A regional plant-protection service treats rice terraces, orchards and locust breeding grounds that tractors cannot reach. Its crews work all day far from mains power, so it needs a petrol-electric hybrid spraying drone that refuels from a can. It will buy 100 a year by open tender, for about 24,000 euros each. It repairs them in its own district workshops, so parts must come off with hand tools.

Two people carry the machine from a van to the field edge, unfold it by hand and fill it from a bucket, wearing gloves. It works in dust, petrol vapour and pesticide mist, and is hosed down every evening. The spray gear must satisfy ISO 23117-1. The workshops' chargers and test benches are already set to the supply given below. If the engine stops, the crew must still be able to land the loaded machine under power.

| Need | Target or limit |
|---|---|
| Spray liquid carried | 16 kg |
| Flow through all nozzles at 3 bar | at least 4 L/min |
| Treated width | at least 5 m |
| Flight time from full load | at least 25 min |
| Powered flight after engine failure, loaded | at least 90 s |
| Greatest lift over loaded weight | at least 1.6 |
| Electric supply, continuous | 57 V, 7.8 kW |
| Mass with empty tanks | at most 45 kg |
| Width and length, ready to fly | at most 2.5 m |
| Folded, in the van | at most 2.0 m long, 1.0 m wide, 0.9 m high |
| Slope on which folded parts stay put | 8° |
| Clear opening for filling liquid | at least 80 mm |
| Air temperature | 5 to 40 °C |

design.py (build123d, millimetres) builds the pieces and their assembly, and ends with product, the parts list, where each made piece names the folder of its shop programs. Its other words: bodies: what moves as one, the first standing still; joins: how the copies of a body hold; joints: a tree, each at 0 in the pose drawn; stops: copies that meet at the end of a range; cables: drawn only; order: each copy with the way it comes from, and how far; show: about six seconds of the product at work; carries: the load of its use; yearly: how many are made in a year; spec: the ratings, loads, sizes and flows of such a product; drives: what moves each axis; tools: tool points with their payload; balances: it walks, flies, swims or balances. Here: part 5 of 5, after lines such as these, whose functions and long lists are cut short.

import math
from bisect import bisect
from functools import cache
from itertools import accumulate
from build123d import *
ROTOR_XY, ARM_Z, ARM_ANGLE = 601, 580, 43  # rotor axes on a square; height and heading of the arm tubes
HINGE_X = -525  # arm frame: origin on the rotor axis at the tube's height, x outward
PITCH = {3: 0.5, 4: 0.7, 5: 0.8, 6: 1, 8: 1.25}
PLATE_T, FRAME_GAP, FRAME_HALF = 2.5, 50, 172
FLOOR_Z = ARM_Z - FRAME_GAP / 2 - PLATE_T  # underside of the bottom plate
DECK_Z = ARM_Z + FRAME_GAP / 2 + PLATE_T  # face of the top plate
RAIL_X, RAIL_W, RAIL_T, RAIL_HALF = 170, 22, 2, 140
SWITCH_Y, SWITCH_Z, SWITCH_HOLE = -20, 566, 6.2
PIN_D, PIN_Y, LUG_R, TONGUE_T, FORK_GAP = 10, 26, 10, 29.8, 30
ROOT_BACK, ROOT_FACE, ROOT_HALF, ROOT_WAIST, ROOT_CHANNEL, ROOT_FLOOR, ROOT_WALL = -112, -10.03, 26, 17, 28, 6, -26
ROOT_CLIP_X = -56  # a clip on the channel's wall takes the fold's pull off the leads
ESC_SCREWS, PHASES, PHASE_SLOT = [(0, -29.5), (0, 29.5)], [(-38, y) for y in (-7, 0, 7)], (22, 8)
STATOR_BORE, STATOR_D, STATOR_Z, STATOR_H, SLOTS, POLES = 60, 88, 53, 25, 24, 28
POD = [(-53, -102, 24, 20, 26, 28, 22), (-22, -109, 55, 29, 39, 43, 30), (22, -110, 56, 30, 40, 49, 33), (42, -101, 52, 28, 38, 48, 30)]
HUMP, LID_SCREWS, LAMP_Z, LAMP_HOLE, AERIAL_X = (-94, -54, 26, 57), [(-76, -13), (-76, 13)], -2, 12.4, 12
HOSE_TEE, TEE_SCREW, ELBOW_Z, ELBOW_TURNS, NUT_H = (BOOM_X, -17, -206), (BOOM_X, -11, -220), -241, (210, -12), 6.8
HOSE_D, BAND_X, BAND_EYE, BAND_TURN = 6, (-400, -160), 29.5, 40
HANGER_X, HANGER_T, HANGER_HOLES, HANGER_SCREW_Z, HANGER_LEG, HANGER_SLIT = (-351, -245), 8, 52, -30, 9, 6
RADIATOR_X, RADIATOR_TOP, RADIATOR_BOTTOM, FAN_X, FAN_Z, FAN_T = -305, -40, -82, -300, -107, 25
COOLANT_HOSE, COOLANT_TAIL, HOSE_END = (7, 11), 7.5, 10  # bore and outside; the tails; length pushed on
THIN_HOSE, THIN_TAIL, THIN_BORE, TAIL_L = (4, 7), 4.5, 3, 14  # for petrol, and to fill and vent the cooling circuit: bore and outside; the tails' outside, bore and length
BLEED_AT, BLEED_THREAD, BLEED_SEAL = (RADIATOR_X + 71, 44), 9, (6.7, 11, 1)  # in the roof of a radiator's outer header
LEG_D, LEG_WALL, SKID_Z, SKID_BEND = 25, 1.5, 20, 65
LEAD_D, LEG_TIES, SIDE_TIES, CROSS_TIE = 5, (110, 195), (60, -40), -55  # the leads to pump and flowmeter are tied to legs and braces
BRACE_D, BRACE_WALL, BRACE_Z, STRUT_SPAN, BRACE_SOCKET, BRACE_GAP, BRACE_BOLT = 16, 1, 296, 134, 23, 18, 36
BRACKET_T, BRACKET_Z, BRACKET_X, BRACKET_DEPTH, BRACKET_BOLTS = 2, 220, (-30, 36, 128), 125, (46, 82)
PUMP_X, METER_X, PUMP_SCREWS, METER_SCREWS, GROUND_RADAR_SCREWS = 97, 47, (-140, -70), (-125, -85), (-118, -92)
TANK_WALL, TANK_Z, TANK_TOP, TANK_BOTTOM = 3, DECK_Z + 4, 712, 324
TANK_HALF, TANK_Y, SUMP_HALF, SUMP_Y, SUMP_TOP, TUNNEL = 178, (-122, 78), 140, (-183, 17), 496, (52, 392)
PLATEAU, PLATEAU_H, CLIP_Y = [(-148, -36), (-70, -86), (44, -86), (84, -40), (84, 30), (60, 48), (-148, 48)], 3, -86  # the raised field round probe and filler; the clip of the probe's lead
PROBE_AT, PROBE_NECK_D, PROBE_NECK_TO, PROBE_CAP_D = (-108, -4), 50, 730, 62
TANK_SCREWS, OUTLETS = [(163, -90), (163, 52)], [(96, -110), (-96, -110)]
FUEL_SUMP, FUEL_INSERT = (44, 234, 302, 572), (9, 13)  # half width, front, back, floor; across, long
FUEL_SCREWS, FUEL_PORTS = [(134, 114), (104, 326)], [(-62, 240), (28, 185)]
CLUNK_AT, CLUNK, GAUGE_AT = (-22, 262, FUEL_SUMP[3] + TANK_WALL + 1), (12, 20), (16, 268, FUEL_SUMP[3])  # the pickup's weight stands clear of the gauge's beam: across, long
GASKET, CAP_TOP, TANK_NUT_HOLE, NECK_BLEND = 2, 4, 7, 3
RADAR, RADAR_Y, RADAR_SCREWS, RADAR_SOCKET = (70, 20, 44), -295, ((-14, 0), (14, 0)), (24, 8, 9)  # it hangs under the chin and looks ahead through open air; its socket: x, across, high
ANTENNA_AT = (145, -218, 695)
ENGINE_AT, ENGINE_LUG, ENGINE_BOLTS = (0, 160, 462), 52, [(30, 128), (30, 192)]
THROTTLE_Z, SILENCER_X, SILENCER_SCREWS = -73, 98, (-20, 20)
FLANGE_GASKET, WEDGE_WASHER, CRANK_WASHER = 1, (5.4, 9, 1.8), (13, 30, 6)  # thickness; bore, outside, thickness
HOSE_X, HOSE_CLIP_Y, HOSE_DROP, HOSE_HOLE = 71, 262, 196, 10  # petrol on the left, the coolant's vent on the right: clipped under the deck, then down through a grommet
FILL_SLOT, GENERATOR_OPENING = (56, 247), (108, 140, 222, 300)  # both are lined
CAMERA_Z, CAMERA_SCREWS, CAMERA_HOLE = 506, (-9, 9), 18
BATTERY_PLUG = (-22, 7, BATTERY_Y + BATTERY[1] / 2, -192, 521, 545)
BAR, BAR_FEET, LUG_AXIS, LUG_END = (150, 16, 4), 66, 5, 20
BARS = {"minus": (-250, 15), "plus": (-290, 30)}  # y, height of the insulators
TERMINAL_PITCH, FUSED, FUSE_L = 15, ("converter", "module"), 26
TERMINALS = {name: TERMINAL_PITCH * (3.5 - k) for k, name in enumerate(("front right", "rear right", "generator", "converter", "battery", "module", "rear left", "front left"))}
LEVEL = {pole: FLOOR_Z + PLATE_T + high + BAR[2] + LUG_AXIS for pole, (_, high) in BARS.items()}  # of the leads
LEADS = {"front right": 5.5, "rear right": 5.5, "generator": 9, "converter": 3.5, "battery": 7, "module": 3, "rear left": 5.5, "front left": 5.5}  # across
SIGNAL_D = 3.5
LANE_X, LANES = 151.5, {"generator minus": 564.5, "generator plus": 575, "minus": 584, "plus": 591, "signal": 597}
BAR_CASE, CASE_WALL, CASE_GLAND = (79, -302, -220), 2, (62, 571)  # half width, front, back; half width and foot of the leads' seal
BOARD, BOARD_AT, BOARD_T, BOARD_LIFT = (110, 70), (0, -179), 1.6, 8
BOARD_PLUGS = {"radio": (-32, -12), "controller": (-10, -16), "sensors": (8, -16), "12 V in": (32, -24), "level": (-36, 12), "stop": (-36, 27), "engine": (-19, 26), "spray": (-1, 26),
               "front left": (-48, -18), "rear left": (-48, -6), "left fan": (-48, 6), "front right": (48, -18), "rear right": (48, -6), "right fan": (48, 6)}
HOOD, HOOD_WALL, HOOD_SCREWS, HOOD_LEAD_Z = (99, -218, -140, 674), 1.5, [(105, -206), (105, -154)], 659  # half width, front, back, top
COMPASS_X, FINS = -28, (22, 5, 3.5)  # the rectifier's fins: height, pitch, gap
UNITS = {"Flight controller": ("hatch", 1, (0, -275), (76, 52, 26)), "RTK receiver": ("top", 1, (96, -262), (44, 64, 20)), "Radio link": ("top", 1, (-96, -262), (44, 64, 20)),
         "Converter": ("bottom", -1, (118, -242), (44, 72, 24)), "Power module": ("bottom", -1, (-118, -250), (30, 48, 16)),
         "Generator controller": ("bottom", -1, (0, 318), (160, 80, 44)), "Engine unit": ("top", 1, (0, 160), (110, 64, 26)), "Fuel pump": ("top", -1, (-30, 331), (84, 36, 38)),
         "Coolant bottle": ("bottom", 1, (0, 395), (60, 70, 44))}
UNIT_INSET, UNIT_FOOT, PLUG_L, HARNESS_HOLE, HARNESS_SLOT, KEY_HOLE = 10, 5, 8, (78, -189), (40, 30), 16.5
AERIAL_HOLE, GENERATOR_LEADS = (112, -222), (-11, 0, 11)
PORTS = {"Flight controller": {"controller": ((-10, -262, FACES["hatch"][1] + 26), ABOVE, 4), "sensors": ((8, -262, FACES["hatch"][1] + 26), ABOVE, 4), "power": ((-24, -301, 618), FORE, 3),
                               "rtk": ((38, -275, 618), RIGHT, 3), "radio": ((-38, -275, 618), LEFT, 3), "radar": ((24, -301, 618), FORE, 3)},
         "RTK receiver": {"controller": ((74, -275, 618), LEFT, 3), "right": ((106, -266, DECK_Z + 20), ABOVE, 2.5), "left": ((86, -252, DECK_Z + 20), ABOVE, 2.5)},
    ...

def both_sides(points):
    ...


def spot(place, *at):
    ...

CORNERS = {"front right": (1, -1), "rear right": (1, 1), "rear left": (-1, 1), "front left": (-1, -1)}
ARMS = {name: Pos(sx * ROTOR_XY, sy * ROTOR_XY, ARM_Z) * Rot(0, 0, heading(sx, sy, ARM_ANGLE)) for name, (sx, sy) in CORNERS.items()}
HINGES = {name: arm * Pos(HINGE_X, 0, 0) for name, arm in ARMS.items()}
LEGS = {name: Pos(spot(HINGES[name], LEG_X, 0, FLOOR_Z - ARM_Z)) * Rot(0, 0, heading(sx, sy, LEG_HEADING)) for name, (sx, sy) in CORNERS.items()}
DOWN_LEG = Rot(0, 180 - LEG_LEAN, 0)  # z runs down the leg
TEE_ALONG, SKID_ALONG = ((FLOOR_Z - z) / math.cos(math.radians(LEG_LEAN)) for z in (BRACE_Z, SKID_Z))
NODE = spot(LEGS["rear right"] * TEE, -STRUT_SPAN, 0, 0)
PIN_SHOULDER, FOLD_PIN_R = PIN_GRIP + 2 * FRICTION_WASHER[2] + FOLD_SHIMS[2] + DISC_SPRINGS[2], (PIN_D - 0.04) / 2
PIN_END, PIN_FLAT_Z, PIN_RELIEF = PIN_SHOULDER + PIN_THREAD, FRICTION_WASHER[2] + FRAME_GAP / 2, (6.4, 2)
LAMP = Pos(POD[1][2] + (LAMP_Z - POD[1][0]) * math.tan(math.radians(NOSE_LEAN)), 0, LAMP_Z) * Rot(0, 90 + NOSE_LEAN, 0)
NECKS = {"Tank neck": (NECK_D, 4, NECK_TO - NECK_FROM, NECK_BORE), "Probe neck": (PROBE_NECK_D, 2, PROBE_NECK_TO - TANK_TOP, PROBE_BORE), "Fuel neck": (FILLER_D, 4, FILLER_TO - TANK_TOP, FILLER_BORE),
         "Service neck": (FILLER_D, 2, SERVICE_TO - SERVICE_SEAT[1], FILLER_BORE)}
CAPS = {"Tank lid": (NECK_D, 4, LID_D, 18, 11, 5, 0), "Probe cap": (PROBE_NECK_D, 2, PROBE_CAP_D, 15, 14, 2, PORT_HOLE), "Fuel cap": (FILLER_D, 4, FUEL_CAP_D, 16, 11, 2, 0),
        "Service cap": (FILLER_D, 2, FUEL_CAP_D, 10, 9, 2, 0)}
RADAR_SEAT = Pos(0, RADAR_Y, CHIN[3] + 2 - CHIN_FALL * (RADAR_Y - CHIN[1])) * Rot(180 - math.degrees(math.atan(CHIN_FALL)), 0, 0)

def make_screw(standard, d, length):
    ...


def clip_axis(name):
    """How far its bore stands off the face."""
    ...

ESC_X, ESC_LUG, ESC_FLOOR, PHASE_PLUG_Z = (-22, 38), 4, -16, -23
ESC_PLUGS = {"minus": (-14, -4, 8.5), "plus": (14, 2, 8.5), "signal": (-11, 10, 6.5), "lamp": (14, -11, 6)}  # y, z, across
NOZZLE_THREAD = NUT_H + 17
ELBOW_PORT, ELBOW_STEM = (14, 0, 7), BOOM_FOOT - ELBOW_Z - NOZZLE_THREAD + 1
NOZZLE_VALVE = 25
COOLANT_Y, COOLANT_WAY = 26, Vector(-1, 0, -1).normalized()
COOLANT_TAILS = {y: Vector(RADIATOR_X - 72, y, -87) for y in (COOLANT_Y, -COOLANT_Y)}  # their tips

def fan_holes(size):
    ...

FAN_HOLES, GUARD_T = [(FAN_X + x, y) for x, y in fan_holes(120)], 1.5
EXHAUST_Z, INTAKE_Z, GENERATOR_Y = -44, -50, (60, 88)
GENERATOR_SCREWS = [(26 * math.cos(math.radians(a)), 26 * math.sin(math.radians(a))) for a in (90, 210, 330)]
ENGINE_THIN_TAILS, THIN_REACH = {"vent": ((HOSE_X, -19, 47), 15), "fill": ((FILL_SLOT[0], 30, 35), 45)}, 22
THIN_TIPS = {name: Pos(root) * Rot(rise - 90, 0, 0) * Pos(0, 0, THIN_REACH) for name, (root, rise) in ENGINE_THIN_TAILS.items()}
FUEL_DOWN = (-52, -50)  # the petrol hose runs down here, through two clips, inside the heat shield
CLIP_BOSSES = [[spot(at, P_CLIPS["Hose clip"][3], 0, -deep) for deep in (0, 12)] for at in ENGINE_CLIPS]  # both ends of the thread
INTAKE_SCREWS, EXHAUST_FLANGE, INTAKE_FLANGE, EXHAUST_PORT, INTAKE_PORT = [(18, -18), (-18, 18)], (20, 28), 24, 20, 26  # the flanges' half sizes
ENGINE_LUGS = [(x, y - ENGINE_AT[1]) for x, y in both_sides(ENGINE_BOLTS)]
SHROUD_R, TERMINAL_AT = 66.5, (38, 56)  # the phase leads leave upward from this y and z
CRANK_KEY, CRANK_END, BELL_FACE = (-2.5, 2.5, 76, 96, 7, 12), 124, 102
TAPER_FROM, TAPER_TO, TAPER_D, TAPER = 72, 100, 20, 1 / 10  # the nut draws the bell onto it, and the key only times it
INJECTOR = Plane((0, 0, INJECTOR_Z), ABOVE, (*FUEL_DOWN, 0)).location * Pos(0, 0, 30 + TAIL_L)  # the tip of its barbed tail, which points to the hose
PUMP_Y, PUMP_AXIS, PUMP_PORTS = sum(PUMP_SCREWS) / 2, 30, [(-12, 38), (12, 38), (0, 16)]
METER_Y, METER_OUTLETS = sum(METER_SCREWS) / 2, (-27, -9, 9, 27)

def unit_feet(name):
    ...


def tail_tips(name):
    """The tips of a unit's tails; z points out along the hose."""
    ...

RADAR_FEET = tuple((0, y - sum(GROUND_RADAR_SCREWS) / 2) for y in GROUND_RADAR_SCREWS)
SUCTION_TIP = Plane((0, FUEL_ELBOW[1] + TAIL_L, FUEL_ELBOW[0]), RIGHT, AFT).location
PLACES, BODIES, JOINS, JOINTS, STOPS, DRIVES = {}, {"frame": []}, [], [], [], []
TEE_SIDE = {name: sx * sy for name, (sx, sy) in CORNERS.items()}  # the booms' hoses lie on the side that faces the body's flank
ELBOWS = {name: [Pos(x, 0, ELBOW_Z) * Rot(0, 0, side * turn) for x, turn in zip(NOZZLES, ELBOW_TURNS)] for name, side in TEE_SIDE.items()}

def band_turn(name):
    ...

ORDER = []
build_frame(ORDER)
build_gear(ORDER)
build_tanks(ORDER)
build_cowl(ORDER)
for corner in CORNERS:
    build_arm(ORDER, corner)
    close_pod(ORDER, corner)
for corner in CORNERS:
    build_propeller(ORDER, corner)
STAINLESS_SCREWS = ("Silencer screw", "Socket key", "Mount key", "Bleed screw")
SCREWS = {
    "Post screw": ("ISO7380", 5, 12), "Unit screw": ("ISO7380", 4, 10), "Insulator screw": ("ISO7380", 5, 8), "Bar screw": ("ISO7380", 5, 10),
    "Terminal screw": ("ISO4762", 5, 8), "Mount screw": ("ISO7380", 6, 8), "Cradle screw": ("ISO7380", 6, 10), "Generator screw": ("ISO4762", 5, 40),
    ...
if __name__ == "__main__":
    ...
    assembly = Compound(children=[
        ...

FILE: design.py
        *[at * make_screw(*SCREWS["Intake screw"]) for at in PLACES["Intake screw"]],  # Intake screw
        *[at * make_screw(*SCREWS["Engine bolt"]) for at in PLACES["Engine bolt"]],  # Engine bolt
        *[at * make_screw(*SCREWS["Board screw"]) for at in PLACES["Board screw"]],  # Board screw
        *[at * make_screw(*SCREWS["Root screw"]) for at in PLACES["Root screw"]],  # Root screw
        *[at * make_screw(*SCREWS["Camera screw"]) for at in PLACES["Camera screw"]],  # Camera screw
        *[at * make_screw(*SCREWS["Tray screw"]) for at in PLACES["Tray screw"]],  # Tray screw
        *[at * make_screw(*SCREWS["Tee bolt"]) for at in PLACES["Tee bolt"]],  # Tee bolt
        *[at * make_screw(*SCREWS["Leg bolt"]) for at in PLACES["Leg bolt"]],  # Leg bolt
        *[at * make_screw(*SCREWS["Brace bolt"]) for at in PLACES["Brace bolt"]],  # Brace bolt
        *[at * make_screw(*SCREWS["Leg screw"]) for at in PLACES["Leg screw"]],  # Leg screw
        *[at * make_screw(*SCREWS["Bracket bolt"]) for at in PLACES["Bracket bolt"]],  # Bracket bolt
        *[at * make_screw(*SCREWS["Tank screw"]) for at in PLACES["Tank screw"]],  # Tank screw
        *[at * make_screw(*SCREWS["Cowl screw"]) for at in PLACES["Cowl screw"]],  # Cowl screw
        *[at * make_screw(*SCREWS["Lid screw"]) for at in PLACES["Lid screw"]],  # Lid screw
        *[at * make_screw(*SCREWS["Shaft screw"]) for at in PLACES["Shaft screw"]],  # Shaft screw
        *[at * make_screw(*SCREWS["Clamp screw"]) for at in PLACES["Clamp screw"]],  # Clamp screw
        *[at * make_screw(*SCREWS["Hanger screw"]) for at in PLACES["Hanger screw"]],  # Hanger screw
        *[at * make_screw(*SCREWS["Motor screw"]) for at in PLACES["Motor screw"]],  # Motor screw
        *[at * make_screw(*SCREWS["Controller screw"]) for at in PLACES["Controller screw"]],  # Controller screw
        *[at * make_screw(*SCREWS["Boom screw"]) for at in PLACES["Boom screw"]],  # Boom screw
        *[at * make_screw(*SCREWS["Radiator screw"]) for at in PLACES["Radiator screw"]],  # Radiator screw
        *[at * make_screw(*SCREWS["Fan screw"]) for at in PLACES["Fan screw"]],  # Fan screw
        *[at * make_screw(*SCREWS["Hub screw"]) for at in PLACES["Hub screw"]],  # Hub screw
        *[at * make_screw(*SCREWS["Pivot bolt"]) for at in PLACES["Pivot bolt"]],  # Pivot bolt
        *[at * make_screw(*SCREWS["Rail bolt"]) for at in PLACES["Rail bolt"]],  # Rail bolt
        *[at * make_screw(*SCREWS["Socket key"]) for at in PLACES["Socket key"]],  # Socket key
        *[at * make_screw(*SCREWS["Mount key"]) for at in PLACES["Mount key"]],  # Mount key
        *[at * make_screw(*SCREWS["Hatch screw"]) for at in PLACES["Hatch screw"]],  # Hatch screw
        *[at * make_screw(*SCREWS["Root clip screw"]) for at in PLACES["Root clip screw"]],  # Root clip screw
        *[at * make_screw(*SCREWS["Clip screw"]) for at in PLACES["Clip screw"]],  # Clip screw
        *[at * make_screw(*SCREWS["Bleed screw"]) for at in PLACES["Bleed screw"]],  # Bleed screw
    ])


# ================================================================ cables and hoses
# 57 V bus, 140 A hovering: generator stator -> three phases -> generator controller (160 A, fan-cooled, in the open under the tail) -> its 200 A output fuse -> 25 mm2 pair -> bus bars in their sealed case.
#   The pair wears a braided sleeve, and is held by two cleats and three combs. Fuses and terminals lie under the hatch.
#   The fused 14S pack joins by its plug and a 16 mm2 pair, and floats at 4.07 V a cell, 85 % full: 110 s of hover. It starts the engine, and adds 170 A for the seconds of full thrust.
#   Each rotor: 6 mm2 silicone pair from the bars (35 A hovering, 82 A for seconds) -> clip in the root -> unbroken through the fold -> screw-locked plugs of the motor controller -> three phase leads; the controller also feeds the lamp. No brake, no encoder.
#   Spray pump, 1.3 A, and rectifier fan, 0.15 A, which takes up to 60 V: each a two-core lead from a fused outlet of the generator controller.
# 5 V, 3 A: bus bars -> 2 A fused lug -> power module -> flight controller (and by it RTK receiver and obstacle radar). A regulator on the main board, with its own fuse, feeds its second input.
# 12 V, 10 A: bus bars -> 7.5 A fused lug -> converter -> main board. One fuse for each branch: engine unit 7.5 A, each radiator fan 2.5 A, radio (and by it the camera) 2 A, spray lead 1 A.
#   Engine unit: both spark plugs, throttle servo with injector, fuel pump, crank and coolant sensors, fuel gauge (reported by CAN; return at 1.2 L), and the generator controller's start and cut-off input.
#   Spray lead: 12 V and CAN to compass and height radar, the pump's PWM, the flowmeter's pulses. Flowmeter and level probe have a 5 V regulator of their own behind its fuse.
# Stop switch, off - safe - run: one pole turns on the pack's electronic switch in safe and run. The other closes in off and safe: it grounds all four rotor signals and turns the engine unit's supply off.
#   A broken stop lead thus stops nothing in flight; the flight controller reads the line and arms only after it has seen it closed.
# Petrol: clunk in the sump -> pickup hose -> elbow -> suction hose -> pump -> fire-sleeved hose, through a clip and a grommet on the frame and two clips on the engine -> injector. Both outside hoses are clamped on barbs.
# Coolant: the bottle is the highest point. It fills the engine through one thin hose, and the jackets vent back to it through another; each radiator is bled at its screw.
# Hoses and leads are drawn up to the mouths of their fittings and plugs; the lengths pushed home, and the sleeves, are left out
CABLES = []
RED, BLACK, PALE, BLUE = "#b3261e rubber", "black rubber", "#e6e8ee plastic", "#27508f plastic"
POLE_FINISH = {"minus": BLACK, "plus": RED}
COIL_R, BAR_EXIT = 13.8, BAR_CASE[2] + 2
# Where each lead of an arm lies, as y and z from the axis: pinched in the root's clip, and in the tube
BUNDLE = {"minus": ((0, -2.8), (0, -4.5)), "plus": ((0, 2.8), (0, 4.5)), "signal": ((-3.9, 0), (-3.7, 0)), "aerial": ((3.7, 0), (3.7, 0))}


def on(body, base, *points):
    return [(body, spot(base, *p)) for p in points]


def lay(d, finish, *corners):
    """A cable through these corners, each rounded to 3.2 diameters; a plain point lies on the frame."""
    bodies, points = zip(*((c[0], c[1]) if isinstance(tuple(c)[0], str) else ("frame", Vector(c)) for c in corners))
    ways = [(b - a).normalized() for a, b in zip(points, points[1:])]
    through = [(bodies[0], points[0], ways[0])]
    for body, p, a, b in zip(bodies[1:], points[1:], ways, ways[1:]):
        half = math.radians(a.get_angle(b)) / 2
        reach = 3.2 * d * math.tan(half)
        if reach < 1:
            through.append((body, p, (a + b).normalized()))
        else:
            through += [(body, p - a * reach, a), (body, p + (b - a).normalized() * reach * math.tan(half / 2), (a + b).normalized()), (body, p + b * reach, b)]
    through.append((bodies[-1], points[-1], ways[-1]))
    CABLES.append({"d": d, "finish": finish, "through": [[body, [round(v, 2) for v in p], [round(v, 4) for v in way]] for body, p, way in through]})


def port(unit, name, out=0):
    """The tip of a plug, and a corner this far straight out from it."""
    at, way, _ = PORTS[unit][name]
    return [Vector(way) * (PLUG_L + run) + at for run in (0, out)[:1 + bool(out)]]


def lug(pole, name):
    """From its lug straight out through the gland of the bar case."""
    return [(TERMINALS[name], y, LEVEL[pole]) for y in (BARS[pole][0] + LUG_END + FUSE_L * (pole == "plus" and name in FUSED), BAR_EXIT)]


def plug(name, z):
    """From a plug on the main board straight up to z."""
    x, y = (a + b for a, b in zip(BOARD_AT, BOARD_PLUGS[name]))
    return [(x, y, DECK_Z - PLATE_T + BOARD_LIFT + BOARD_T), (x, y, z)]


def sided(side, *points):
    return [(side * x, y, z) for x, y, z in points]


def level(z, *points):
    return [(x, y, z) for x, y in points]


def down_arm(name, lead, entry):
    """Along the root's channel, through its clip, the fold and the tube. It lies in three coils in the tube, 70 mm of slack; folding draws out up to 60."""
    (held_y, held_z), (y, z) = BUNDLE[lead]
    clip = [(ROOT_CLIP_X + run, ROOT_CHANNEL / 2 - clip_axis("Root clip") + held_y, held_z) for run in (-12, 10)]
    coils = [(HINGE_X + 95 + 25 * k, y + COIL_R * math.cos(k * math.pi / 2), z + COIL_R * math.sin(k * math.pi / 2)) for k in range(13)]
    return [*on("frame", HINGES[name], (-106, 1.4 * y, entry - ARM_Z), *clip, (ROOT_WALL, y, z), (ROOT_FACE, y, z)), *on(f"{name} arm", ARMS[name], (HINGE_X + 24, y, z), (HINGE_X + 60, y, z), *coils, (-95, y, z))]


REAR_LOOP = [(LANE_X, 128), (106, 128), (106, 158.5)]  # out of the rail, behind the fuel tank's screw, into the rear root


def wire_arm(name):
    (sx, sy), arm, body = CORNERS[name], ARMS[name], f"{name} arm"
    side, rail = "right" if sx > 0 else "left", [(128, -147), (LANE_X, -122), *REAR_LOOP]
    at_controller = lambda y, z, _: on(body, arm, (-58, y, z), (ESC_X[0] - PLUG_L, y, z))
    for pole in BARS:
        lane = level(LEVEL[pole], (52.5, -176), (78, -159), (116, -159)) if sy < 0 else [(37.5, -172, LEVEL[pole]), *level(LANES[pole], (66, -147), *rail)]
        lay(LEADS[name], POLE_FINISH[pole], *lug(pole, name), *sided(sx, *lane), *down_arm(name, pole, lane[-1][2]), *at_controller(*ESC_PLUGS[pole]))
    if sy < 0:
        drop = [(72, -197, 648), (72, -197, 586), (76, -164, 586), (110, -162, 586)]
    else:
        drop = [(72, -185, 652), (72, -185, 599), *level(599, (84, -147), rail[0]), *level(LANES["signal"], *rail[1:])]
    lay(SIGNAL_D, BLUE, *plug(name, drop[0][2]), *sided(sx, *drop), *down_arm(name, "signal", drop[-1][2]), *at_controller(*ESC_PLUGS["signal"]))
    for x, y in PHASES:
        lay(4, BLACK, *on(body, arm, (x, y, STATOR_Z - 5), (x, y, PHASE_PLUG_Z), (ESC_X[0] - 2, y, PHASE_PLUG_Z)))
    (y, z, _), stem = ESC_PLUGS["lamp"], spot(LAMP, 0, 0, -10)
    gap = (ESC_X[1] + stem.X) / 2  # round the controller's flank: slack, to lower the shell off the plugs
    lay(3, BLACK, *on(body, arm, (ESC_X[0] - PLUG_L, y, z), (-40, y, z), (-40, 34, z), (gap, 34, stem.Z), (gap, 4, stem.Z), stem))
    if sy < 0:
        x, y = AERIAL_HOLE
        across = [(-70, -228, 644), (x - 8, -228, 644), (x, y, 626)] if sx > 0 else [(-x, y, 644)]
        lay(2, BLACK, *port("Radio link", side, 8.5), *across, *sided(sx, (x, y, 570), (100, -185, 570), (114, -159, 570)), *down_arm(name, "aerial", 570),
            *on(body, arm, (-51, 3.7, 0), (-51, 0, -35), (AERIAL_X, 0, -35), (AERIAL_X, 0, POD[0][0] + 10)))
        lay(3, BLACK, *plug(f"{side} fan", 648), *sided(sx, (82, -178, 648), (82, -178, 524), (126, -158, 524)), *on("frame", HINGES[name], (-60, sx * 50, -38)),
            *on(body, arm, (-497, 0, -46), (-447, 0, -56), (-405, 0, FAN_Z + 2), (FAN_X - 60, 0, FAN_Z + 2)))


def wire_body():
    for pole, dive in (("minus", [(118, 256, 541), (118, 298, 541)]), ("plus", [(130, 270, 541), (130, 312, 541)])):
        run = level(LANES[f"generator {pole}"], (40, -151), (LANE_X, -151), (LANE_X, 133), (109, 147), (109, 190), (118, 226))
        lay(LEADS["generator"], POLE_FINISH[pole], *lug(pole, "generator"), (22.5, -195, LEVEL[pole]), *run, *dive, *port("Generator controller", pole))
        z, out = LEVEL[pole], 8 * (pole == "plus")
        lay(3.5, POLE_FINISH[pole], *lug(pole, "converter"), (7.5, -204 + out, z), (20, -186 + out, 560), (30, -180 + out, 535 + out), (84, -164, 535 + out), *port("Converter", pole, 30)[::-1])
        lay(3, POLE_FINISH[pole], *lug(pole, "module"), (-22.5, -206 + out, z), (-32, -200 + out, 560), (-38, -194 + out, 544), (-70, -164 + out, 544), *port("Power module", pole, 52 + out)[::-1])
    x0, x1, face, back, low, top = BATTERY_PLUG
    for pole, x, apex in (("minus", x0 + 7, -157), ("plus", x1 - 7, -153)):  # a rolling loop, so that the plug draws aft
        lay(7, POLE_FINISH[pole], (x, back, (low + top) / 2), (x, apex, (low + top) / 2), (x, apex, LEVEL[pole]), *lug(pole, "battery")[::-1])
    y, switch = (face + back) / 2, [(-128, -146), (-LANE_X, -122), (-LANE_X, -62), (-144, -42), (-144, SWITCH_Y), (14 - RAIL_X, SWITCH_Y)]
    lay(3, BLACK, (x0, y, low + 8), (-43, y, low + 8), (-43, -172, 530), (-43, -170, SWITCH_Z - 3.5), *level(SWITCH_Z - 3.5, (-66, -146), *switch))
    lay(3, BLACK, *plug("stop", 644), (-68, -176, 644), (-68, -180, SWITCH_Z), *level(SWITCH_Z, (-82, -146), *switch))
    lay(5, BLACK, *plug("12 V in", 662), (82, -198, 662), (82, -198, 512), (90, -146, 512), *port("Converter", "out", 52)[::-1])
    lay(3, BLACK, *port("Power module", "out", 40), (-58, -322, 543), (-58, -322, 600), (-24, -322, 618), *port("Flight controller", "power"))
    for name in ("controller", "sensors"):
        lay(4, BLUE, *plug(name, HOOD_LEAD_Z), *port("Flight controller", name, HOOD_LEAD_Z - port("Flight controller", name)[0].Z)[::-1])
    x = plug("radio", 0)[0][0]
    lay(4, BLACK, *plug("radio", HOOD_LEAD_Z), (x, -240, HOOD_LEAD_Z), (-50, -246, 618), *port("Radio link", "board"))
    lay(3, BLUE, *port("Flight controller", "rtk"), *port("RTK receiver", "controller"))
    lay(3, BLUE, *port("Flight controller", "radio"), *port("Radio link", "controller"))
    x, y, z = spot(RADAR_SEAT, RADAR_SOCKET[0], RADAR_SOCKET[1] / 2, 3 - RADAR_SOCKET[2])
    lay(3, BLUE, *port("Flight controller", "radar", 13), (140, -322, 610), (140, -322, 526), (56, -322, 526), (x, -322, z), (x, y, z))  # a loop in the right lobe: slack, to slide the cowl off the plug
    lay(3, BLACK, *port("Radio link", "camera", 14), (-70, -328, 618), (-44, -328, 590), (-44, -322, CAMERA_Z), (-14, -322, CAMERA_Z))
    x, y, z = ANTENNA_AT
    lay(2.5, BLACK, (x, y, z - 8), (x, y, 652), (x, -284, 648), (112, -290, 652), *port("RTK receiver", "right", 16)[::-1])  # slack, to slide the cowl off the plugs
    lay(2.5, BLACK, (-x, y, z - 8), (-x, y, 652), (-120, -248, 666), (60, -248, 666), *port("RTK receiver", "left", 24)[::-1])
    x, y, z = *PROBE_AT, PROBE_NECK_TO + GASKET + CAP_TOP + 11
    inlet, face, clip = plug("level", HOOD_LEAD_Z), TANK_Y[0] - 2.5, TANK_TOP - PLATEAU_H + 3.2
    lay(4, BLACK, (x, y - 18, z), (x, y - 44, z), (x, y - 66, clip), (x, TANK_Y[0] + 14, clip), (x, face, clip - 16), (x, face, 624), (-66, face, 624),  # a drip loop
        (inlet[0][0], face, HOOD_LEAD_Z), *inlet[::-1])
    lay(5, BLUE, *plug("engine", 662), (-86, -184, 662), (-86, -184, 574), *level(574, (-100, -146), (-128, -146)), *level(LANES["generator plus"], (-LANE_X, -122), (-LANE_X, 130)), (-122, 122, 578), (-108, 119, 592), (-88, 128, 598), *port("Engine unit", "board", 25)[::-1])


def wire_engine():
    _, ey, ez = ENGINE_AT
    for x in GENERATOR_LEADS:  # over the generator's shroud
        end = port("Generator controller", x)[0]
        lay(7, "#d9822b rubber", (x, ey + TERMINAL_AT[0], ez + TERMINAL_AT[1]), (x, ey + TERMINAL_AT[0], end.Z), end)
    lay(4, BLUE, *port("Engine unit", "generator", 13), (19, 216, 586), (24, 240, 541), *port("Generator controller", "engine"))
    x, y, z = port("Generator controller", "fan")[0]
    lay(3, BLACK, (x, y, z), (x, y + 12, z), (x, y + 12, z - 54), (x, y - PLUG_L, z - 54))
    x, y, z = GAUGE_AT
    lay(3, BLACK, *port("Engine unit", "gauge", 11), (x - 4, 222, 588), (x - 4, 222, z - 6), (x - 4, y - 14.5, z - 6))
    lay(4, BLACK, *port("Engine unit", "throttle", 70), (8, 108, 528), (34, 108.5, 490), (34, 108.5, 430), (0, 80, ez + THROTTLE_Z), (0, ey - 56, ez + THROTTLE_Z))
    lay(4, BLACK, *port("Engine unit", "sensors"), (-8, 150, ez + 43))
    lay(3, BLACK, *port("Engine unit", "pump", 11), (-50, 220, 588), *port("Fuel pump", "lead"))
    for side, name in ((1, "right"), (-1, "left")):
        lay(4, BLACK, *port("Engine unit", name, 13), *sided(side, (98, 172, 587), (98, 172, 530), (152, 126, 506), (162, 108, 404), (162, ey, 412), (162, ey, ez - 22)))
    pump, bottle = ({tail: tip.position for tail, tip in tail_tips(name).items()} for name in ("Fuel pump", "Coolant bottle"))
    (x, y, top), hung = SUCTION_TIP.position + (*FUEL_PORTS[0], TANK_TOP), DECK_Z - PLATE_T - clip_axis("Hose clip")
    lay(THIN_HOSE[1], BLACK, (x, y, top), (x, 299, top), (x, 330, 693), (x, 370, 689), (x, 392, 650), pump["in"] + (0, 32, 0), pump["in"])
    under_deck = lambda side: sided(side, (HOSE_X, HOSE_CLIP_Y + 12, hung), (HOSE_X, HOSE_DROP, hung))
    injector, (x, y) = INJECTOR.position + ENGINE_AT + (0, 0, INTAKE_Z - FLANGE_GASKET), FUEL_DOWN
    lay(THIN_HOSE[1], "#b5532a rubber", pump["out"], pump["out"] + (0, -6, 0), *under_deck(-1), *level(524, (-HOSE_X, HOSE_DROP), (x, ey + y)), (x, ey + y, injector.Z), injector)  # the bends between frame and engine take its shaking
    vent, fill = (Pos(ENGINE_AT) * THIN_TIPS[name] for name in ("vent", "fill"))
    reach = (HOSE_DROP - vent.position.Y) / math.cos(math.radians(ENGINE_THIN_TAILS["vent"][1]))
    lay(THIN_HOSE[1], BLACK, bottle["vent"], bottle["vent"] + (0, -16, 0), (HOSE_X, 304, hung), *under_deck(1), spot(vent, 0, 0, reach), vent.position)
    z = bottle["fill"].Z
    reach = (z - fill.position.Z) / math.sin(math.radians(ENGINE_THIN_TAILS["fill"][1]))
    lay(THIN_HOSE[1], BLACK, bottle["fill"], bottle["fill"] + (0, -20, 0), (FILL_SLOT[0], 300, z), spot(fill, 0, 0, reach), fill.position)


def lay_hoses():
    floor = BRACKET_Z + BRACKET_T
    inlets, outlet = [(PUMP_X + x, PUMP_Y + 70, floor + z) for x, z in PUMP_PORTS[:2]], (PUMP_X, PUMP_Y + 70, floor + PUMP_PORTS[2][1])
    (x, y), z = OUTLETS[0], TANK_BOTTOM - 14
    lay(7, PALE, (x, y + 18, z), (x, -10, z), (inlets[1][0], -10, inlets[1][2]), inlets[1])
    lay(7, PALE, (-x, y + 18, z), (-x, -40, z), (40, 4, 280), (inlets[0][0], -8, inlets[0][2]), inlets[0])
    lay(7, PALE, outlet, (PUMP_X, -11, outlet[2]), (METER_X, -11, outlet[2]), (METER_X, METER_Y + 46, outlet[2]))
    for (name, (sx, sy)), y in zip(CORNERS.items(), (METER_OUTLETS[k] + METER_Y for k in (1, 2, 3, 0))):
        body, arm, turn = f"{name} arm", ARMS[name], math.radians(band_turn(name))
        by, bz = BAND_EYE * math.sin(turn), -BAND_EYE * math.cos(turn)
        run = [(34, -150, 366), (30, -189, 380), (30, -189, 452), (146, -239, 484)] if sy < 0 else [(34, -40, 350), (34, 36, 366), (118, 40, 520), (176, 130, 534)]
        tx, ty, tz, under = HOSE_TEE[0], HOSE_TEE[1] * TEE_SIDE[name], HOSE_TEE[2], -35  # it passes under the fold pin, so folding does not stretch it
        lay(HOSE_D, PALE, (METER_X, y, floor + 38), (METER_X, y, 318 + 10 * sx), *sided(sx, *run), *on("frame", HINGES[name], (-30, by, under)),
            *on(body, arm, (HINGE_X + 10, sx * PIN_Y, under), (-440, by, under + 2), (BAND_X[0] - 14, by, bz), (BAND_X[1] + 14, by, bz), (-112, ty, -62), (tx, 0.9 * ty, -100), (tx, ty, tz + 60), (tx, ty, tz + 20)))
        for way, elbow in zip((1, -1), ELBOWS[name]):
            lay(HOSE_D, PALE, *on(body, arm, (tx + 13 * way, ty, tz), (tx + 28 * way, ty, tz), spot(elbow, ELBOW_PORT[0] + 14, 0, ELBOW_PORT[2]), spot(elbow, *ELBOW_PORT)))
        if sy < 0:  # coolant, to the cylinder head and back to the water pump
            ez = ENGINE_AT[2]
            for y, z, rear in ((COOLANT_Y, -52, [(176, -140, 536), (149, -112, 536), (149, 20, 536), (129, 70, ez + 24), (129, 108, ez + 24)]),
                               (-COOLANT_Y, -64, [(176, -140, 520), (149, -112, 520), (149, 10, 516), (128, 42, ez), (76, 96, ez), (40, 96, ez)])):
                tip = COOLANT_TAILS[sx * y]  # the sag behind the radiator is the slack for folding
                lay(COOLANT_HOSE[1], BLACK, *on(body, arm, tip, tip + COOLANT_WAY * 45, (-447, sx * y, -62), (-490, sx * y, -62)),
                    *on("frame", HINGES[name], (-30, sx * (40 + y / 2), z)), *sided(sx, *rear))
    on_leg, on_brace = (LEG_D + LEAD_D) / 2 + 0.1, BRACE_Z + (BRACE_D + LEAD_D) / 2 + 0.1
    along = lambda name: [*on("frame", LEGS[name] * DOWN_LEG, (24, 0, 50), (21, 0, 80), (on_leg, 0, LEG_TIES[0] - 8), (on_leg, 0, LEG_TIES[1] + 8), (21, 0, TEE_ALONG - 52)),
                          *on("frame", LEGS[name], (50, 0, BRACE_Z - FLOOR_Z + 25), (-16, 0, BRACE_Z - FLOOR_Z + 25))]
    lay(LEAD_D, BLACK, *port("Generator controller", "pump", 20), (118, 226, 538), *along("rear right"), (NODE.X, 110, BRACE_Z + 25), (NODE.X, SIDE_TIES[0] + 10, on_brace), (NODE.X, SIDE_TIES[1] - 10, on_brace),
        (160, -85, BRACE_Z + 8), (160, -130, floor + PUMP_AXIS), (PUMP_X + 26, -130, floor + PUMP_AXIS))
    lay(LEAD_D, BLACK, *plug("spray", 668), (-80, -198, 662), (-80, -198, 532), (-104, -212, 528), (-134, -202, 528), *along("front left"), (-100, -NODE.Y, BRACE_Z + 25), (CROSS_TIE - 10, -NODE.Y, on_brace),
        (CROSS_TIE + 6, -NODE.Y, on_brace), (COMPASS_X - 8, -NODE.Y, BRACE_Z + 14), (0, -NODE.Y + 6, BRACE_Z + 14), (4, -120, floor + 20), (METER_X - 11, -120, floor + 20))
    fork = (8, -120, floor + 20)  # where the spray lead divides
    lay(3, BLACK, fork, (20, -148, floor + 24), (62, -148, floor + 24), (PUMP_X - 25, -140, floor + PUMP_AXIS - 6))
    lay(3, BLACK, fork, (20, -105, floor + 12), (20, -105, BRACKET_Z - 14), (PUMP_X - 41, -105, BRACKET_Z - 14))
    lay(3, BLACK, fork, (2, -NODE.Y + 10, BRACE_Z - 22), (-2, -NODE.Y, BRACE_Z - 15), (COMPASS_X + 14, -NODE.Y, BRACE_Z - 15))


for corner in CORNERS:
    wire_arm(corner)
wire_body()
wire_engine()
lay_hoses()


# ================================================================ product
ANODISED, DARK, GREY = "#2a2b2f anodised", "#303136 plastic", "#c3c6d0 plastic"
PLATED, STAINLESS = {"material": "zinc steel", "finish": "#2b2c30 zinc-nickel plated steel"}, {"finish": "stainless steel"}  # for screws, which stand in the spray's mist


def thread(d, pitch, start, end, male=False):
    return {"male": male, "d": d, "pitch": pitch, "from": list(start), "to": list(end)}


def tapped_holes(points, d, z0, z1):
    return [thread(d, PITCH[d], (x, y, z0), (x, y, z1)) for x, y in points]


def insulator_threads(pole):
    high = BARS[pole][1]
    return tapped_holes([(0, 0)], 5, 0, 7) + tapped_holes([(0, 0)], 5, high, high - 7)


def neck_thread(name):
    d, pitch, length, _ = NECKS[name]
    return thread(d, pitch, (0, 0, length), (0, 0, 0), True)


def cap_thread(name):
    d, pitch, _, _, threaded, _, _ = CAPS[name]
    return thread(d, pitch, (0, 0, -threaded), (0, 0, -4))


def made(name, material, finish, **more):
    return name, {"folder": name.lower().replace(" ", "_"), "material": material, "finish": finish, **more}


def bought(name, sold_as, material, finish, grams, **more):
    return name, {"bought": sold_as, "material": material, "finish": finish, "grams": grams, **more}


ENGINE_THREADS = (tapped_holes(ENGINE_LUGS, 6, ENGINE_LUG, ENGINE_LUG - 14) + tapped_holes(INTAKE_SCREWS, 4, INTAKE_Z, INTAKE_Z + 10)
                  + tapped_holes(both_sides([(SILENCER_X, y) for y in SILENCER_SCREWS]), 5, EXHAUST_Z, EXHAUST_Z + 12) + [thread(5, 0.8, (x, GENERATOR_Y[0], z), (x, 46, z)) for x, z in GENERATOR_SCREWS]
                  + [thread(5, 0.8, *ends) for ends in CLIP_BOSSES])


def each(joint, value, corners=CORNERS):
    return {f"{name} {joint}": value for name in corners}


def running(turns):
    """Everything that turns in flight: neighbouring rotors run against each other."""
    rotors = {f"{name} rotor": sx * sy * 360 * turns for name, (sx, sy) in CORNERS.items()}
    return rotors | each("fan", 360 * turns, FRONT) | {"rectifier fan": 540 * turns, "crank": 1440 * turns, "pump": 480 * turns}


def lagging(angle):
    """The blades trail on their pivots until spinning pulls them straight."""
    return {f"{name} blade {k}": -sx * sy * angle for name, (sx, sy) in CORNERS.items() for k in (1, 2)}


FRONT, REAR = [name for name in CORNERS if "front" in name], [name for name in CORNERS if "rear" in name]

product = {
    "name": "Hybrid spraying drone",
    "yearly": 100,
    "pieces": dict([
        made("Bottom plate", "aluminium 6061-T6", ANODISED),
        made("Top plate", "aluminium 6061-T6", ANODISED),
        made("Hatch", "aluminium 6061-T6", ANODISED),
        made("Hatch gasket", "rubber EPDM", "black rubber"),
        made("Right rail", "aluminium 6061-T6", ANODISED),
        made("Left rail", "aluminium 6061-T6", ANODISED),
        made("Front bearer", "aluminium 6061-T6", ANODISED),
        made("Rear bearer", "aluminium 6061-T6", ANODISED),
        made("Rail sleeve", "aluminium 6061-T6", ANODISED),
        made("Lead comb", "PA12", DARK),
        made("Lead cleat", "PA12", DARK),
        made("Frame post", "aluminium 6061-T6", ANODISED),
        made("Front post", "aluminium 6061-T6", ANODISED),
        made("Rear post", "aluminium 6061-T6", ANODISED),
        made("Arm root", "aluminium 7075-T6", ANODISED),
        made("Arm socket", "aluminium 7075-T6", ANODISED),
        made("Fold pin", "stainless steel 303", "stainless steel", threads=[thread(8, PITCH[8], (0, 0, PIN_END), (0, 0, PIN_SHOULDER + PIN_RELIEF[1]), True)]),
        made("Motor mount", "aluminium 6061-T6", ANODISED),
        made("Stator carrier", "aluminium 6061-T6", ANODISED),
        made("Rotor can", "mild steel S235", "#2c2d31 paint"),
        made("Rotor cap", "aluminium 6061-T6", ANODISED),

        made("Rotor shaft", "stainless steel 420", "stainless steel"),
        made("Bearing spacer", "stainless steel 303", "stainless steel"),
        made("Shaft washer", "stainless steel 303", "stainless steel"),
        made("Blade bush", "stainless steel 303", "stainless steel"),
        made("Engine spacer", "aluminium 6061-T6", ANODISED),
        made("Boom sleeve", "stainless steel 303", "stainless steel"),
        made("Tube sleeve", "stainless steel 303", "stainless steel"),
        made("Tank seat", "aluminium 6061-T6", ANODISED),
        made("Fuel seat", "aluminium 6061-T6", ANODISED),
        made("Hub", "aluminium 7075-T6", ANODISED),
        made("Hub plate", "aluminium 7075-T6", ANODISED),
        made("Spar ccw", "PA6-GF30", DARK),
        made("Spar cw", "PA6-GF30", DARK),
        made("Blade ccw", "PA6-GF30", DARK),
        made("Blade cw", "PA6-GF30", DARK),
        made("Pod shell", "PA6-GF30", DARK),
        made("Pod lid", "PA6-GF30", DARK),
        made("Boom", "PA6-GF30", DARK),
        made("Radiator hanger", "aluminium 6061-T6", ANODISED),
        made("Leg socket", "aluminium 6061-T6", ANODISED),
        made("Skid", "aluminium 6061-T6", "#2c2d31 paint"),
        made("Skid sleeve", "rubber EPDM", "black rubber"),
        made("Leg tee", "PA12", DARK),
        made("Right node", "PA12", DARK),
        made("Left node", "PA12", DARK),
        made("Strut", "aluminium 6061-T6", ANODISED),
        made("Side tube", "aluminium 6061-T6", ANODISED),
        made("Cross tube", "aluminium 6061-T6", ANODISED),
        made("Pump bracket", "aluminium 5052-H32", ANODISED),
        made("Spray tank", "HDPE", GREY),
        made("Fuel tank", "HDPE", GREY),
        made("Tank neck", "HDPE", GREY, threads=[neck_thread("Tank neck")]),
        made("Probe neck", "HDPE", GREY, threads=[neck_thread("Probe neck")]),
        made("Fuel neck", "HDPE", GREY, threads=[neck_thread("Fuel neck")]),
        made("Service neck", "HDPE", GREY, threads=[neck_thread("Service neck")]),
        made("Tank lid", "acetal (POM)", DARK, threads=[cap_thread("Tank lid")]),
        made("Probe cap", "acetal (POM)", DARK, threads=[cap_thread("Probe cap")]),
        made("Fuel cap", "acetal (POM)", DARK, threads=[cap_thread("Fuel cap")]),
        made("Service cap", "acetal (POM)", DARK, threads=[cap_thread("Service cap")]),
        made("Cowl", "ASA", GREY),
        made("Centre panel", "PA12", "#1f8fff paint"),
        made("Engine cradle", "aluminium 6061-T6", ANODISED),
        made("Heat shield", "stainless steel 304", "stainless steel"),
        made("Battery tray", "aluminium 5052-H32", ANODISED),
        made("Bus bar", "copper", "tin"),
        made("Bar case", "PA12", DARK),
        made("Board hood", "PA12", DARK),
        made("Main board", "FR4", "green plastic"),
        bought("Case gland", "split multi-lead gland strip, cut to 124", "rubber EPDM", "black rubber", 9),
        bought("Case seal", "closed-cell foam tape 2 x 2.2, cut to 465", "foam", "black rubber", 0.4),
        bought("Hood seal", "closed-cell foam tape 2 x 2.2, cut to 535", "foam", "black rubber", 0.4),
        bought("Fused lug", "cable lug M5 for 1.5 to 2.5 mm2 with screw-cap in-line fuse holder, 80 V", "copper", "black plastic", 7),
        bought("Root clip", "nylon P-clip 12 mm, 10 wide, M4, black", "PA6", "black plastic", 0.9),
        bought("Hose clip", "P-clip 7 mm, band 12 wide, rubber-lined stainless steel, M5", "stainless steel 304", "black rubber", 5.5),
        bought("Compass", "potted CAN compass 12 V 0.3 W with clip for a 16 mm tube", "PA6", DARK, 14),
        bought("Fuel gauge", "ultrasonic level sensor 30 mm in a weld-on holder, 12 V 0.5 W", "HDPE", DARK, 14),
        bought("Fuel insert", "blind knurled heat-set insert M5 x 13 with flange", "brass", "brass", 5, threads=tapped_holes([(0, 0)], 5, -1, FUEL_INSERT[1] - 1.5)),
        bought("Hose end", "coolant hose 7 x 11, the length that is pushed on", "rubber EPDM", "black rubber", 0.7),
        bought("Thin hose end", "coolant hose 4 x 7, the length that is pushed on", "rubber EPDM", "black rubber", 0.3),
        bought("Fuel hose end", "FKM injection hose 4 x 7, 10 bar, the length that is pushed on", "rubber FKM", "black rubber", 0.5),
        bought("Hose grommet", "rubber grommet for a 10 mm hole, 10 x 7, 2.5 mm panel", "rubber NBR", "black rubber", 0.4),
        bought("Wave spring", "bearing preload wave spring for a 32 mm seat, 2.5 free, 60 N at 1.5", "stainless spring steel 301", "stainless steel", 0.8),
        bought("Friction washer", "friction washer 10.1 x 15.8 x 1.5", "phenolic laminate", "#4a3424 plastic", 0.3),
        bought("Disc springs", "two disc springs DIN 2093 A, 20 x 10.2 x 1.1, in series, stainless, 3.1 free, 950 N at 2.7", "stainless spring steel 301", "stainless steel", 4),
        bought("Small fan frame", "axial fan 80 x 80 x 25 with brushless motor, IP68, 48 V (36 to 60 V) 7 W, 6000 rpm, 130 m3/h", "PBT-GF30", "black plastic", 60),
        bought("Small fan rotor", "axial fan 80 x 80 x 25 with brushless motor, IP68, 48 V (36 to 60 V) 7 W, 6000 rpm, 130 m3/h", "PBT-GF30", "black plastic", 30),
        bought("Small fan guard", "wire finger guard 80 mm, powder coated", "steel", "#2c2d31 paint", 14),
        bought("Power module", "potted flight controller supply 60 V to 5.2 V, 5 A", "aluminium", ANODISED, 35),
        bought("Rivet", "blind rivet 4 x 8, dome, aluminium, grip 3 to 5", "aluminium", ANODISED, 0.7, set=True),
        bought("Stop switch", "sealed toggle switch, two poles, three positions, locking lever, 12 V 5 A, 6 mm bush", "steel", "black plastic", 8, threads=[thread(6, 0.75, (0, 0, -RAIL_T), (0, 0, 5), True)]),
        bought("Minus insulator", "bus bar insulator 15 x 15, M5 both ends", "bakelite", "red plastic", 6, threads=insulator_threads("minus")),
        bought("Plus insulator", "bus bar insulator 15 x 30, M5 both ends", "bakelite", "red plastic", 10, threads=insulator_threads("plus")),
        bought("Main lug", "tubular cable lug M5, 25 mm2, tinned copper", "copper", "tin", 7),
        bought("Battery lug", "tubular cable lug M5, 16 mm2, tinned copper", "copper", "tin", 6),
        bought("Branch lug", "tubular cable lug M5, 6 mm2, tinned copper", "copper", "tin", 4),
        bought("Converter lug", "tubular cable lug M5, 2.5 mm2, tinned copper", "copper", "tin", 2),
        bought("Module lug", "tubular cable lug M5, 1.5 mm2, tinned copper", "copper", "tin", 1.5),
        bought("Battery pad", "self-adhesive foam pad 14 x 24 x 6", "foam", "black rubber", 0.3),
        bought("Mount plate", "rubber buffer mount 25 x 20 M6, two tapped holes", "zinc steel", "zinc steel", 8.4, threads=tapped_holes([(0, 0)], 6, 0, 6)),
        bought("Mount rubber", "rubber buffer mount 25 x 20 M6, two tapped holes", "rubber CR", "black rubber", 8.8),
        bought("Engine", "water-cooled two-stroke petrol motor, twin cylinder boxer, 150 cc with injection and water pump, 11.5 kW at 8500 rpm", "aluminium", "#4a4c52 paint", 4050, threads=ENGINE_THREADS),
        bought("Crankshaft", "water-cooled two-stroke petrol motor, twin cylinder boxer, 150 cc with injection and water pump, 11.5 kW at 8500 rpm", "steel", "steel", 800, threads=[thread(12, 1.75, (0, CRANK_END, 0), (0, TAPER_TO, 0), True)]),
        bought("Generator stator", "permanent-magnet starter generator 126 mm with shroud, 9 kW, 57 V, winding and magnets to 180 C", "copper and steel", "copper", 1420),
        bought("Generator rotor", "permanent-magnet starter generator 126 mm with shroud, 9 kW, 57 V, winding and magnets to 180 C", "steel", "zinc steel", 850),
        bought("Crank washer", "heavy washer DIN 7349, 13 x 30 x 6, hardened, zinc flake", "steel", "zinc steel", 27),
        bought("Crank nut", "all-metal lock nut ISO 7042 M12, class 10, zinc flake", "steel", "zinc steel", 17, threads=[thread(12, 1.75, (0, 0, 0), (0, 0, 13.3))]),
        bought("Silencer", "silencer canister for 75 cc cylinders", "aluminium", "#303136 paint", 280),
        bought("Exhaust gasket", "the engine's exhaust gasket 40 x 56, graphite on a stainless core, 1.2 free, 1 as tightened, to 550 C", "graphite and stainless steel", "#4a4c52 graphite", 3),
        bought("Wedge washer", "wedge-locking washer pair M5, 5.4 x 9 x 1.8, stainless", "stainless steel 316", "stainless steel", 0.5),
        bought("Intake gasket", "the engine's intake gasket 48 x 48, petrol-proof aramid fibre, 1.1 free, 1 as tightened", "aramid fibre", "#3d5a46 fibre", 3),
        bought("Throttle body", "throttle body 26 mm with injector and 12 V servo, 1 N m", "aluminium", ANODISED, 190),
        bought("Throttle flap", "throttle body 26 mm with injector and 12 V servo, 1 N m", "brass", "brass", 12),
        bought("Air filter", "clamp-on stainless gauze air filter 64 mm, 36 mm silicone neck, to 200 C", "silicone", "black rubber", 70),
        bought("Camera", "720p flight camera 12 V 2 W", "plastic", DARK, 30, threads=tapped_holes([(x, 0) for x in CAMERA_SCREWS], 3, 0, 9)),
        bought("Battery", "lithium polymer pack 14S 5.2 Ah 45C with protection board, electronic switch, 200 A slow fuse and thermistor", "lithium polymer", "#30343c plastic", 1850),
        bought("Battery plug", "anti-spark plug 150 A, 300 A for seconds, with two signal pins", "PA6", "black plastic", 35),
        bought("Edge grommet", "edge grommet strip for 2.5 mm sheet, cut to 114", "rubber EPDM", "black rubber", 2),
        bought("Edge strip", "edge grommet strip for 2.5 mm sheet, cut to 203", "rubber EPDM", "black rubber", 3.5),
        bought("Leg tie", "outdoor cable tie 3.6 x 150, black UV-stabilised nylon", "PA6", "black plastic", 0.6),
        bought("Brace tie", "outdoor cable tie 3.6 x 150, black UV-stabilised nylon", "PA6", "black plastic", 0.5),
        bought("Lead clip", "weld-on cable clip for 4 mm", "HDPE", "black plastic", 0.4),
        bought("Hose clamp", "single-ear hose clamp 10.1 to 11.8 mm, stainless", "stainless steel 304", "stainless steel", 2),
        bought("Thin hose clamp", "single-ear hose clamp 6.8 to 8 mm, stainless", "stainless steel 304", "stainless steel", 1),
        bought("Height radar", "24 GHz height radar, CAN, 12 V 2 W", "plastic", DARK, 80, threads=tapped_holes(RADAR_FEET, 4, 0, 9)),
        bought("Pump", "diaphragm pump with brushless motor and driver, PWM input, 57 V 70 W, 6 L/min, with strainer and push-in ports", "PP and aluminium", DARK, 330, threads=tapped_holes([(0, y - PUMP_Y) for y in PUMP_SCREWS], 4, 0, 9)),
        bought("Pump shaft", "diaphragm pump with brushless motor and driver, PWM input, 57 V 70 W, 6 L/min, with strainer and push-in ports", "steel", "steel", 120),
        bought("Flowmeter", "flowmeter 0.45 to 6 L/min, 5 V, pulse output, with four-way push-in manifold", "acetal", DARK, 60, threads=tapped_holes([(0, y - METER_Y) for y in METER_SCREWS], 4, 0, 9)),
        bought("Tank nut", "closed rivet nut M5 with FKM seal, stainless", "stainless steel", "stainless steel", 3, set=True, threads=tapped_holes([(0, 0)], 5, -1, 13)),
        bought("Tank grommet", "tank grommet for a 16 mm hole and an 11 mm stem", "rubber FKM", "black rubber", 2),
        bought("Lead grommet", "sleeve grommet 4 x 5.7 x 5", "silicone", "black rubber", 0.1),
        bought("Fan guard", "wire finger guard 120 mm, powder coated", "steel", "#2c2d31 paint", 28),
        bought("Sump elbow", "push-in tank elbow with barbed 11 mm stem, for 7 mm hose", "acetal", DARK, 9),
        bought("Fuel elbow", "tank elbow with barbed 11 mm stem, and tails for 4 mm hose inside and outside", "acetal", DARK, 6),
        bought("Pickup hose", "FKM in-tank fuel hose 4 x 7, cut to 120", "rubber FKM", "black rubber", 5.5),
        bought("Clunk", "fuel tank clunk 12 x 20 with side inlets and gauze strainer, 4 mm tail", "brass", "brass", 15),
        bought("Binding wire", "stainless locking wire 0.8 mm, two turns", "stainless steel 304", "stainless steel", 0.2),
        bought("Breather", "tank vent with barbed 11 mm stem and roll-over valve", "acetal", DARK, 7),
        bought("Lid gasket", "closed-cell FKM sponge gasket 96 x 107 x 3", "foam", "black rubber", 2),
        bought("Probe gasket", "flat gasket 38 x 49 x 2.4", "rubber FKM", "black rubber", 3),
        bought("Fuel gasket", "flat gasket 30 x 39 x 2.4", "rubber FKM", "black rubber", 2),
        bought("Level probe", "capacitive level probe 380 mm with breather, 5 V", "PP", DARK, 50),
        bought("RTK antenna", "helical RTK antenna 24 x 37, M6 foot", "plastic", DARK, 18, threads=[thread(6, 1, (0, 0, 0), (0, 0, -8), True)]),
        bought("Arm tube", "roll-wrapped carbon fibre tube 45 x 2, ground to h9, cut to 447 and cross-drilled", "carbon fibre", "#303136 plastic", 187),
        bought("Hose band", "hose clip band for 45 mm tube and 6 mm hose", "PA6", DARK, 2),
        bought("Stator core", "wound stator 88 x 25, 24 slots, 80 rpm/V, 120 A peak", "electrical steel", "steel", 350),
        bought("Stator winding", "wound stator 88 x 25, 24 slots, 80 rpm/V, 120 A peak", "copper", "copper", 190),
        bought("Magnet ring", "motor magnet set 94.5 x 89.2 x 25, 28 poles, N45SH", "neodymium", "nickel", 121),
        bought("Motor controller", "potted motor controller 14S 80 A, 120 A peak, CAN and PWM, 12 V lamp output, with keyed, screw-locked plugs", "aluminium", ANODISED, 150),
        bought("Lamp base", "LED navigation lamp 40 mm, 12 V 3 W", "aluminium", "aluminium", 10, threads=[thread(12, 1, (0, 0, 0), (0, 0, -10), True)]),
        bought("Lamp lens", "LED navigation lamp 40 mm, 12 V 3 W", "PC", "clear", 12),
        bought("Rod aerial", "2.4 GHz rod aerial 104 mm, M6 foot", "plastic", DARK, 9, threads=[thread(6, 1, (0, 0, 0), (0, 0, -10), True)]),
        bought("Hose tee", "push-in tee for 6 mm hose", "acetal", DARK, 5),
        bought("Nozzle elbow", "push-in bulkhead elbow for 6 mm hose, M8 stem", "acetal", DARK, 7, threads=[thread(8, 1.25, (0, 0, ELBOW_STEM), (0, 0, ELBOW_STEM + 26), True)]),
        bought("Nozzle nut", "nylon hexagon nut M8", "PA6", "#e8e4d0 plastic", 0.8, threads=tapped_holes([(0, 0)], 8, 0, NUT_H)),
        bought("Nozzle body", "anti-drip nozzle body M8 with FKM seal and flat spray tip 110-015, 0.6 L/min at 3 bar", "acetal", DARK, 18, threads=tapped_holes([(0, 0)], 8, NUT_H, NOZZLE_THREAD) + [thread(12, 1.5, (18, 0, NOZZLE_VALVE), (9, 0, NOZZLE_VALVE), True)]),
        bought("Nozzle cap", "anti-drip nozzle body M8 with FKM seal and flat spray tip 110-015, 0.6 L/min at 3 bar", "PP", "#1f7fff plastic", 8, threads=[thread(12, 1.5, (0, 0, 0), (0, 0, 11))]),
        bought("Radiator", "brazed aluminium radiator 160 x 120 x 34 with fan shroud and M6 bleed port", "aluminium", "#2c2d31 paint", 340,
               threads=tapped_holes([BLEED_AT], 6, RADIATOR_TOP, RADIATOR_TOP - BLEED_THREAD) + tapped_holes([(x, y) for x in HANGER_X for y in (HANGER_HOLES, -HANGER_HOLES)], 4, RADIATOR_TOP, RADIATOR_TOP - 9) + tapped_holes(FAN_HOLES, 4, RADIATOR_BOTTOM, RADIATOR_BOTTOM + 10)),
        bought("Bleed seal", "bonded seal M6, 6.7 x 11 x 1, stainless with EPDM lip", "stainless steel 304", "stainless steel", 0.4),
        bought("Fan frame", "axial fan 120 x 120 x 25 with brushless motor, 12 V 18 W, 4000 rpm, 255 m3/h", "PBT-GF30", "black plastic", 125),
        bought("Fan rotor", "axial fan 120 x 120 x 25 with brushless motor, 12 V 18 W, 4000 rpm, 255 m3/h", "PBT-GF30", "black plastic", 70),
        bought("Lock pin", "ball lock pin 10 x 50, L handle, stainless, 43 kN double shear", "stainless steel 304", "stainless steel", 40),
        bought("Lock handle", "ball lock pin 10 x 50, L handle, stainless, 43 kN double shear", "PA6", DARK, 10),
        bought("Blade washer", "PTFE washer 10.2 x 28 x 1", "PTFE", "black plastic", 1.2),
        bought("Flight controller", "flight controller with damped inertial unit and barometer, sealed, two power inputs, 5 V 4 W", "aluminium", ANODISED, 130),
        bought("RTK receiver", "dual-antenna RTK receiver 5 V 2 W", "aluminium", ANODISED, 70),
        bought("Radio link", "2.4 GHz control and video link 12 V 6 W", "aluminium", ANODISED, 70),
        bought("Converter", "potted DC converter 60 V to 12 V, 20 A", "aluminium", "aluminium", 150),
        bought("Obstacle radar", "77 GHz obstacle radar, IP67, 5 V 3 W", "plastic", DARK, 80, threads=tapped_holes(RADAR_SCREWS, 4, 0, 9)),
        bought("Generator controller", "potted starter and rectifier 14S, 180 A, on a heat sink of 0.2 K/W under its fan, with a 200 A output fuse, cut-off input and fused pump and fan outlets", "aluminium", ANODISED, 680,
               threads=tapped_holes(fan_holes(80), 4, UNITS["Generator controller"][3][2], UNITS["Generator controller"][3][2] - 10)),
        bought("Engine unit", "engine control unit with twin ignition, CAN and fuel level input, 12 V 20 W", "aluminium", ANODISED, 210),
        bought("Fuel pump", "fuel pump with filter and 3 bar regulator, barbed inlet and outlet, 12 V 12 W", "aluminium", ANODISED, 150, threads=tapped_holes(unit_feet("Fuel pump"), 4, 0, 9)),
        bought("Coolant bottle", "coolant expansion bottle 0.15 L with pressure cap, fill and vent tails", "PP", DARK, 45, threads=tapped_holes(unit_feet("Coolant bottle"), 4, 0, 9)),
        ("Lock nut M4", {"bought": "ISO10511 M4"}),
        ("Lock nut M5", {"bought": "ISO7040 M5"}),
        ("Washer M4", {"bought": "ISO7089 M4"}),
        ("Washer M5", {"bought": "ISO7089 M5"}),
        bought("Large washer", "large washer ISO7093 M5, 15 x 1, zinc steel", "steel", "zinc steel", 1.2),
        bought("Slide washer", "plastic washer M8, 8.4 x 15 x 1, nylon", "PA6", "#e8e4d0 plastic", 0.1),
        ("Clinch nut M4", {"bought": "CLINCH M4"}),
        ("Clinch nut M5", {"bought": "CLINCH M5"}),
        ("Standoff", {"bought": "STANDOFF M3x8"}),
        ("Panel screw", {"bought": "TAPPING 2.9x13"}),
        ("Tee screw", {"bought": "TAPPING 2.9x9.5"}),
        ("Comb screw", {"bought": "TAPPING 2.9x9.5", **PLATED}),
        ("Antenna insert", {"bought": "INSERT M6x8"}),
        ("Lock nut M8", {"bought": "ISO7040 M8", **PLATED}),
        ("Washer M8", {"bought": "ISO7089 M8", **PLATED}),
        bought("Washer M10", "pack of shim washers DIN 988, 10 x 16 x 2, stainless, picked in steps of 0.1", "stainless steel 304", "stainless steel", 1.9),
        ("Set screw", {"bought": "ISO4026 M4x5", **PLATED}),
        ("Drag ring", {"bought": "ORING 20x2"}),
        ("Lamp nut", {"bought": "ISO4035 M12x1"}),
        ("Aerial nut", {"bought": "ISO4035 M6"}),
        ("Switch nut", {"bought": "ISO4035 M6x0.75"}),
        ("Bearing outer ring", {"bought": "BEARING 6002"}),
        ("Bearing inner ring", {"bought": "BEARING 6002"}),
        *((name, {"bought": f"{standard} M{d}x{length}", **(STAINLESS if name in STAINLESS_SCREWS else PLATED)}) for name, (standard, d, length) in SCREWS.items()),
    ]),
    "bodies": BODIES,
    "joins": JOINS,
    "joints": JOINTS,
    "stops": STOPS,
    "drives": DRIVES,
    "tools": [{"on": "Spray tank-1", "at": [0, -40, 540], "payload_kg": 16}],
    "balances": True,  # it flies
    "cables": CABLES,
    "order": ORDER,
    "show": [
        {"move": each("lock", 65) | each("rotor", 90), "seconds": 0.6},
        {"move": each("fold", 55, REAR), "seconds": 0.6},
        {"move": each("fold", 120, FRONT), "seconds": 1},
        {"move": each("fold", 0, FRONT), "seconds": 1},
        {"move": each("fold", 0, REAR), "seconds": 0.6},
        {"move": each("lock", 0) | each("rotor", 0) | lagging(60), "seconds": 0.6},
        {"move": running(1) | lagging(0) | {"throttle": 60}, "seconds": 1},
        {"move": running(6), "light": True, "seconds": 2.5, "steady": True},
    ],
    "carries": [{"on": ["Spray tank-1"], "newtons": 160}, {"on": ["Fuel tank-1"], "newtons": 37}],
    "spec": {"grams": 34000,
             "volts": 57, "watts": 7800,
             "loads": [{"on": f"Hub-{k}", "newtons": 260, "way": [0, 0, 1]} for k in range(1, 5)],  # full thrust
             "flows": [{"of": "water", "bar": 3, "bore": 1, "in": list(spot(PLACES["Nozzle elbow"][0], ELBOW_PORT[0] - 1, 0, ELBOW_PORT[2])), "out": list(spot(PLACES["Nozzle body"][0], 0, 0, 68))}]},
}
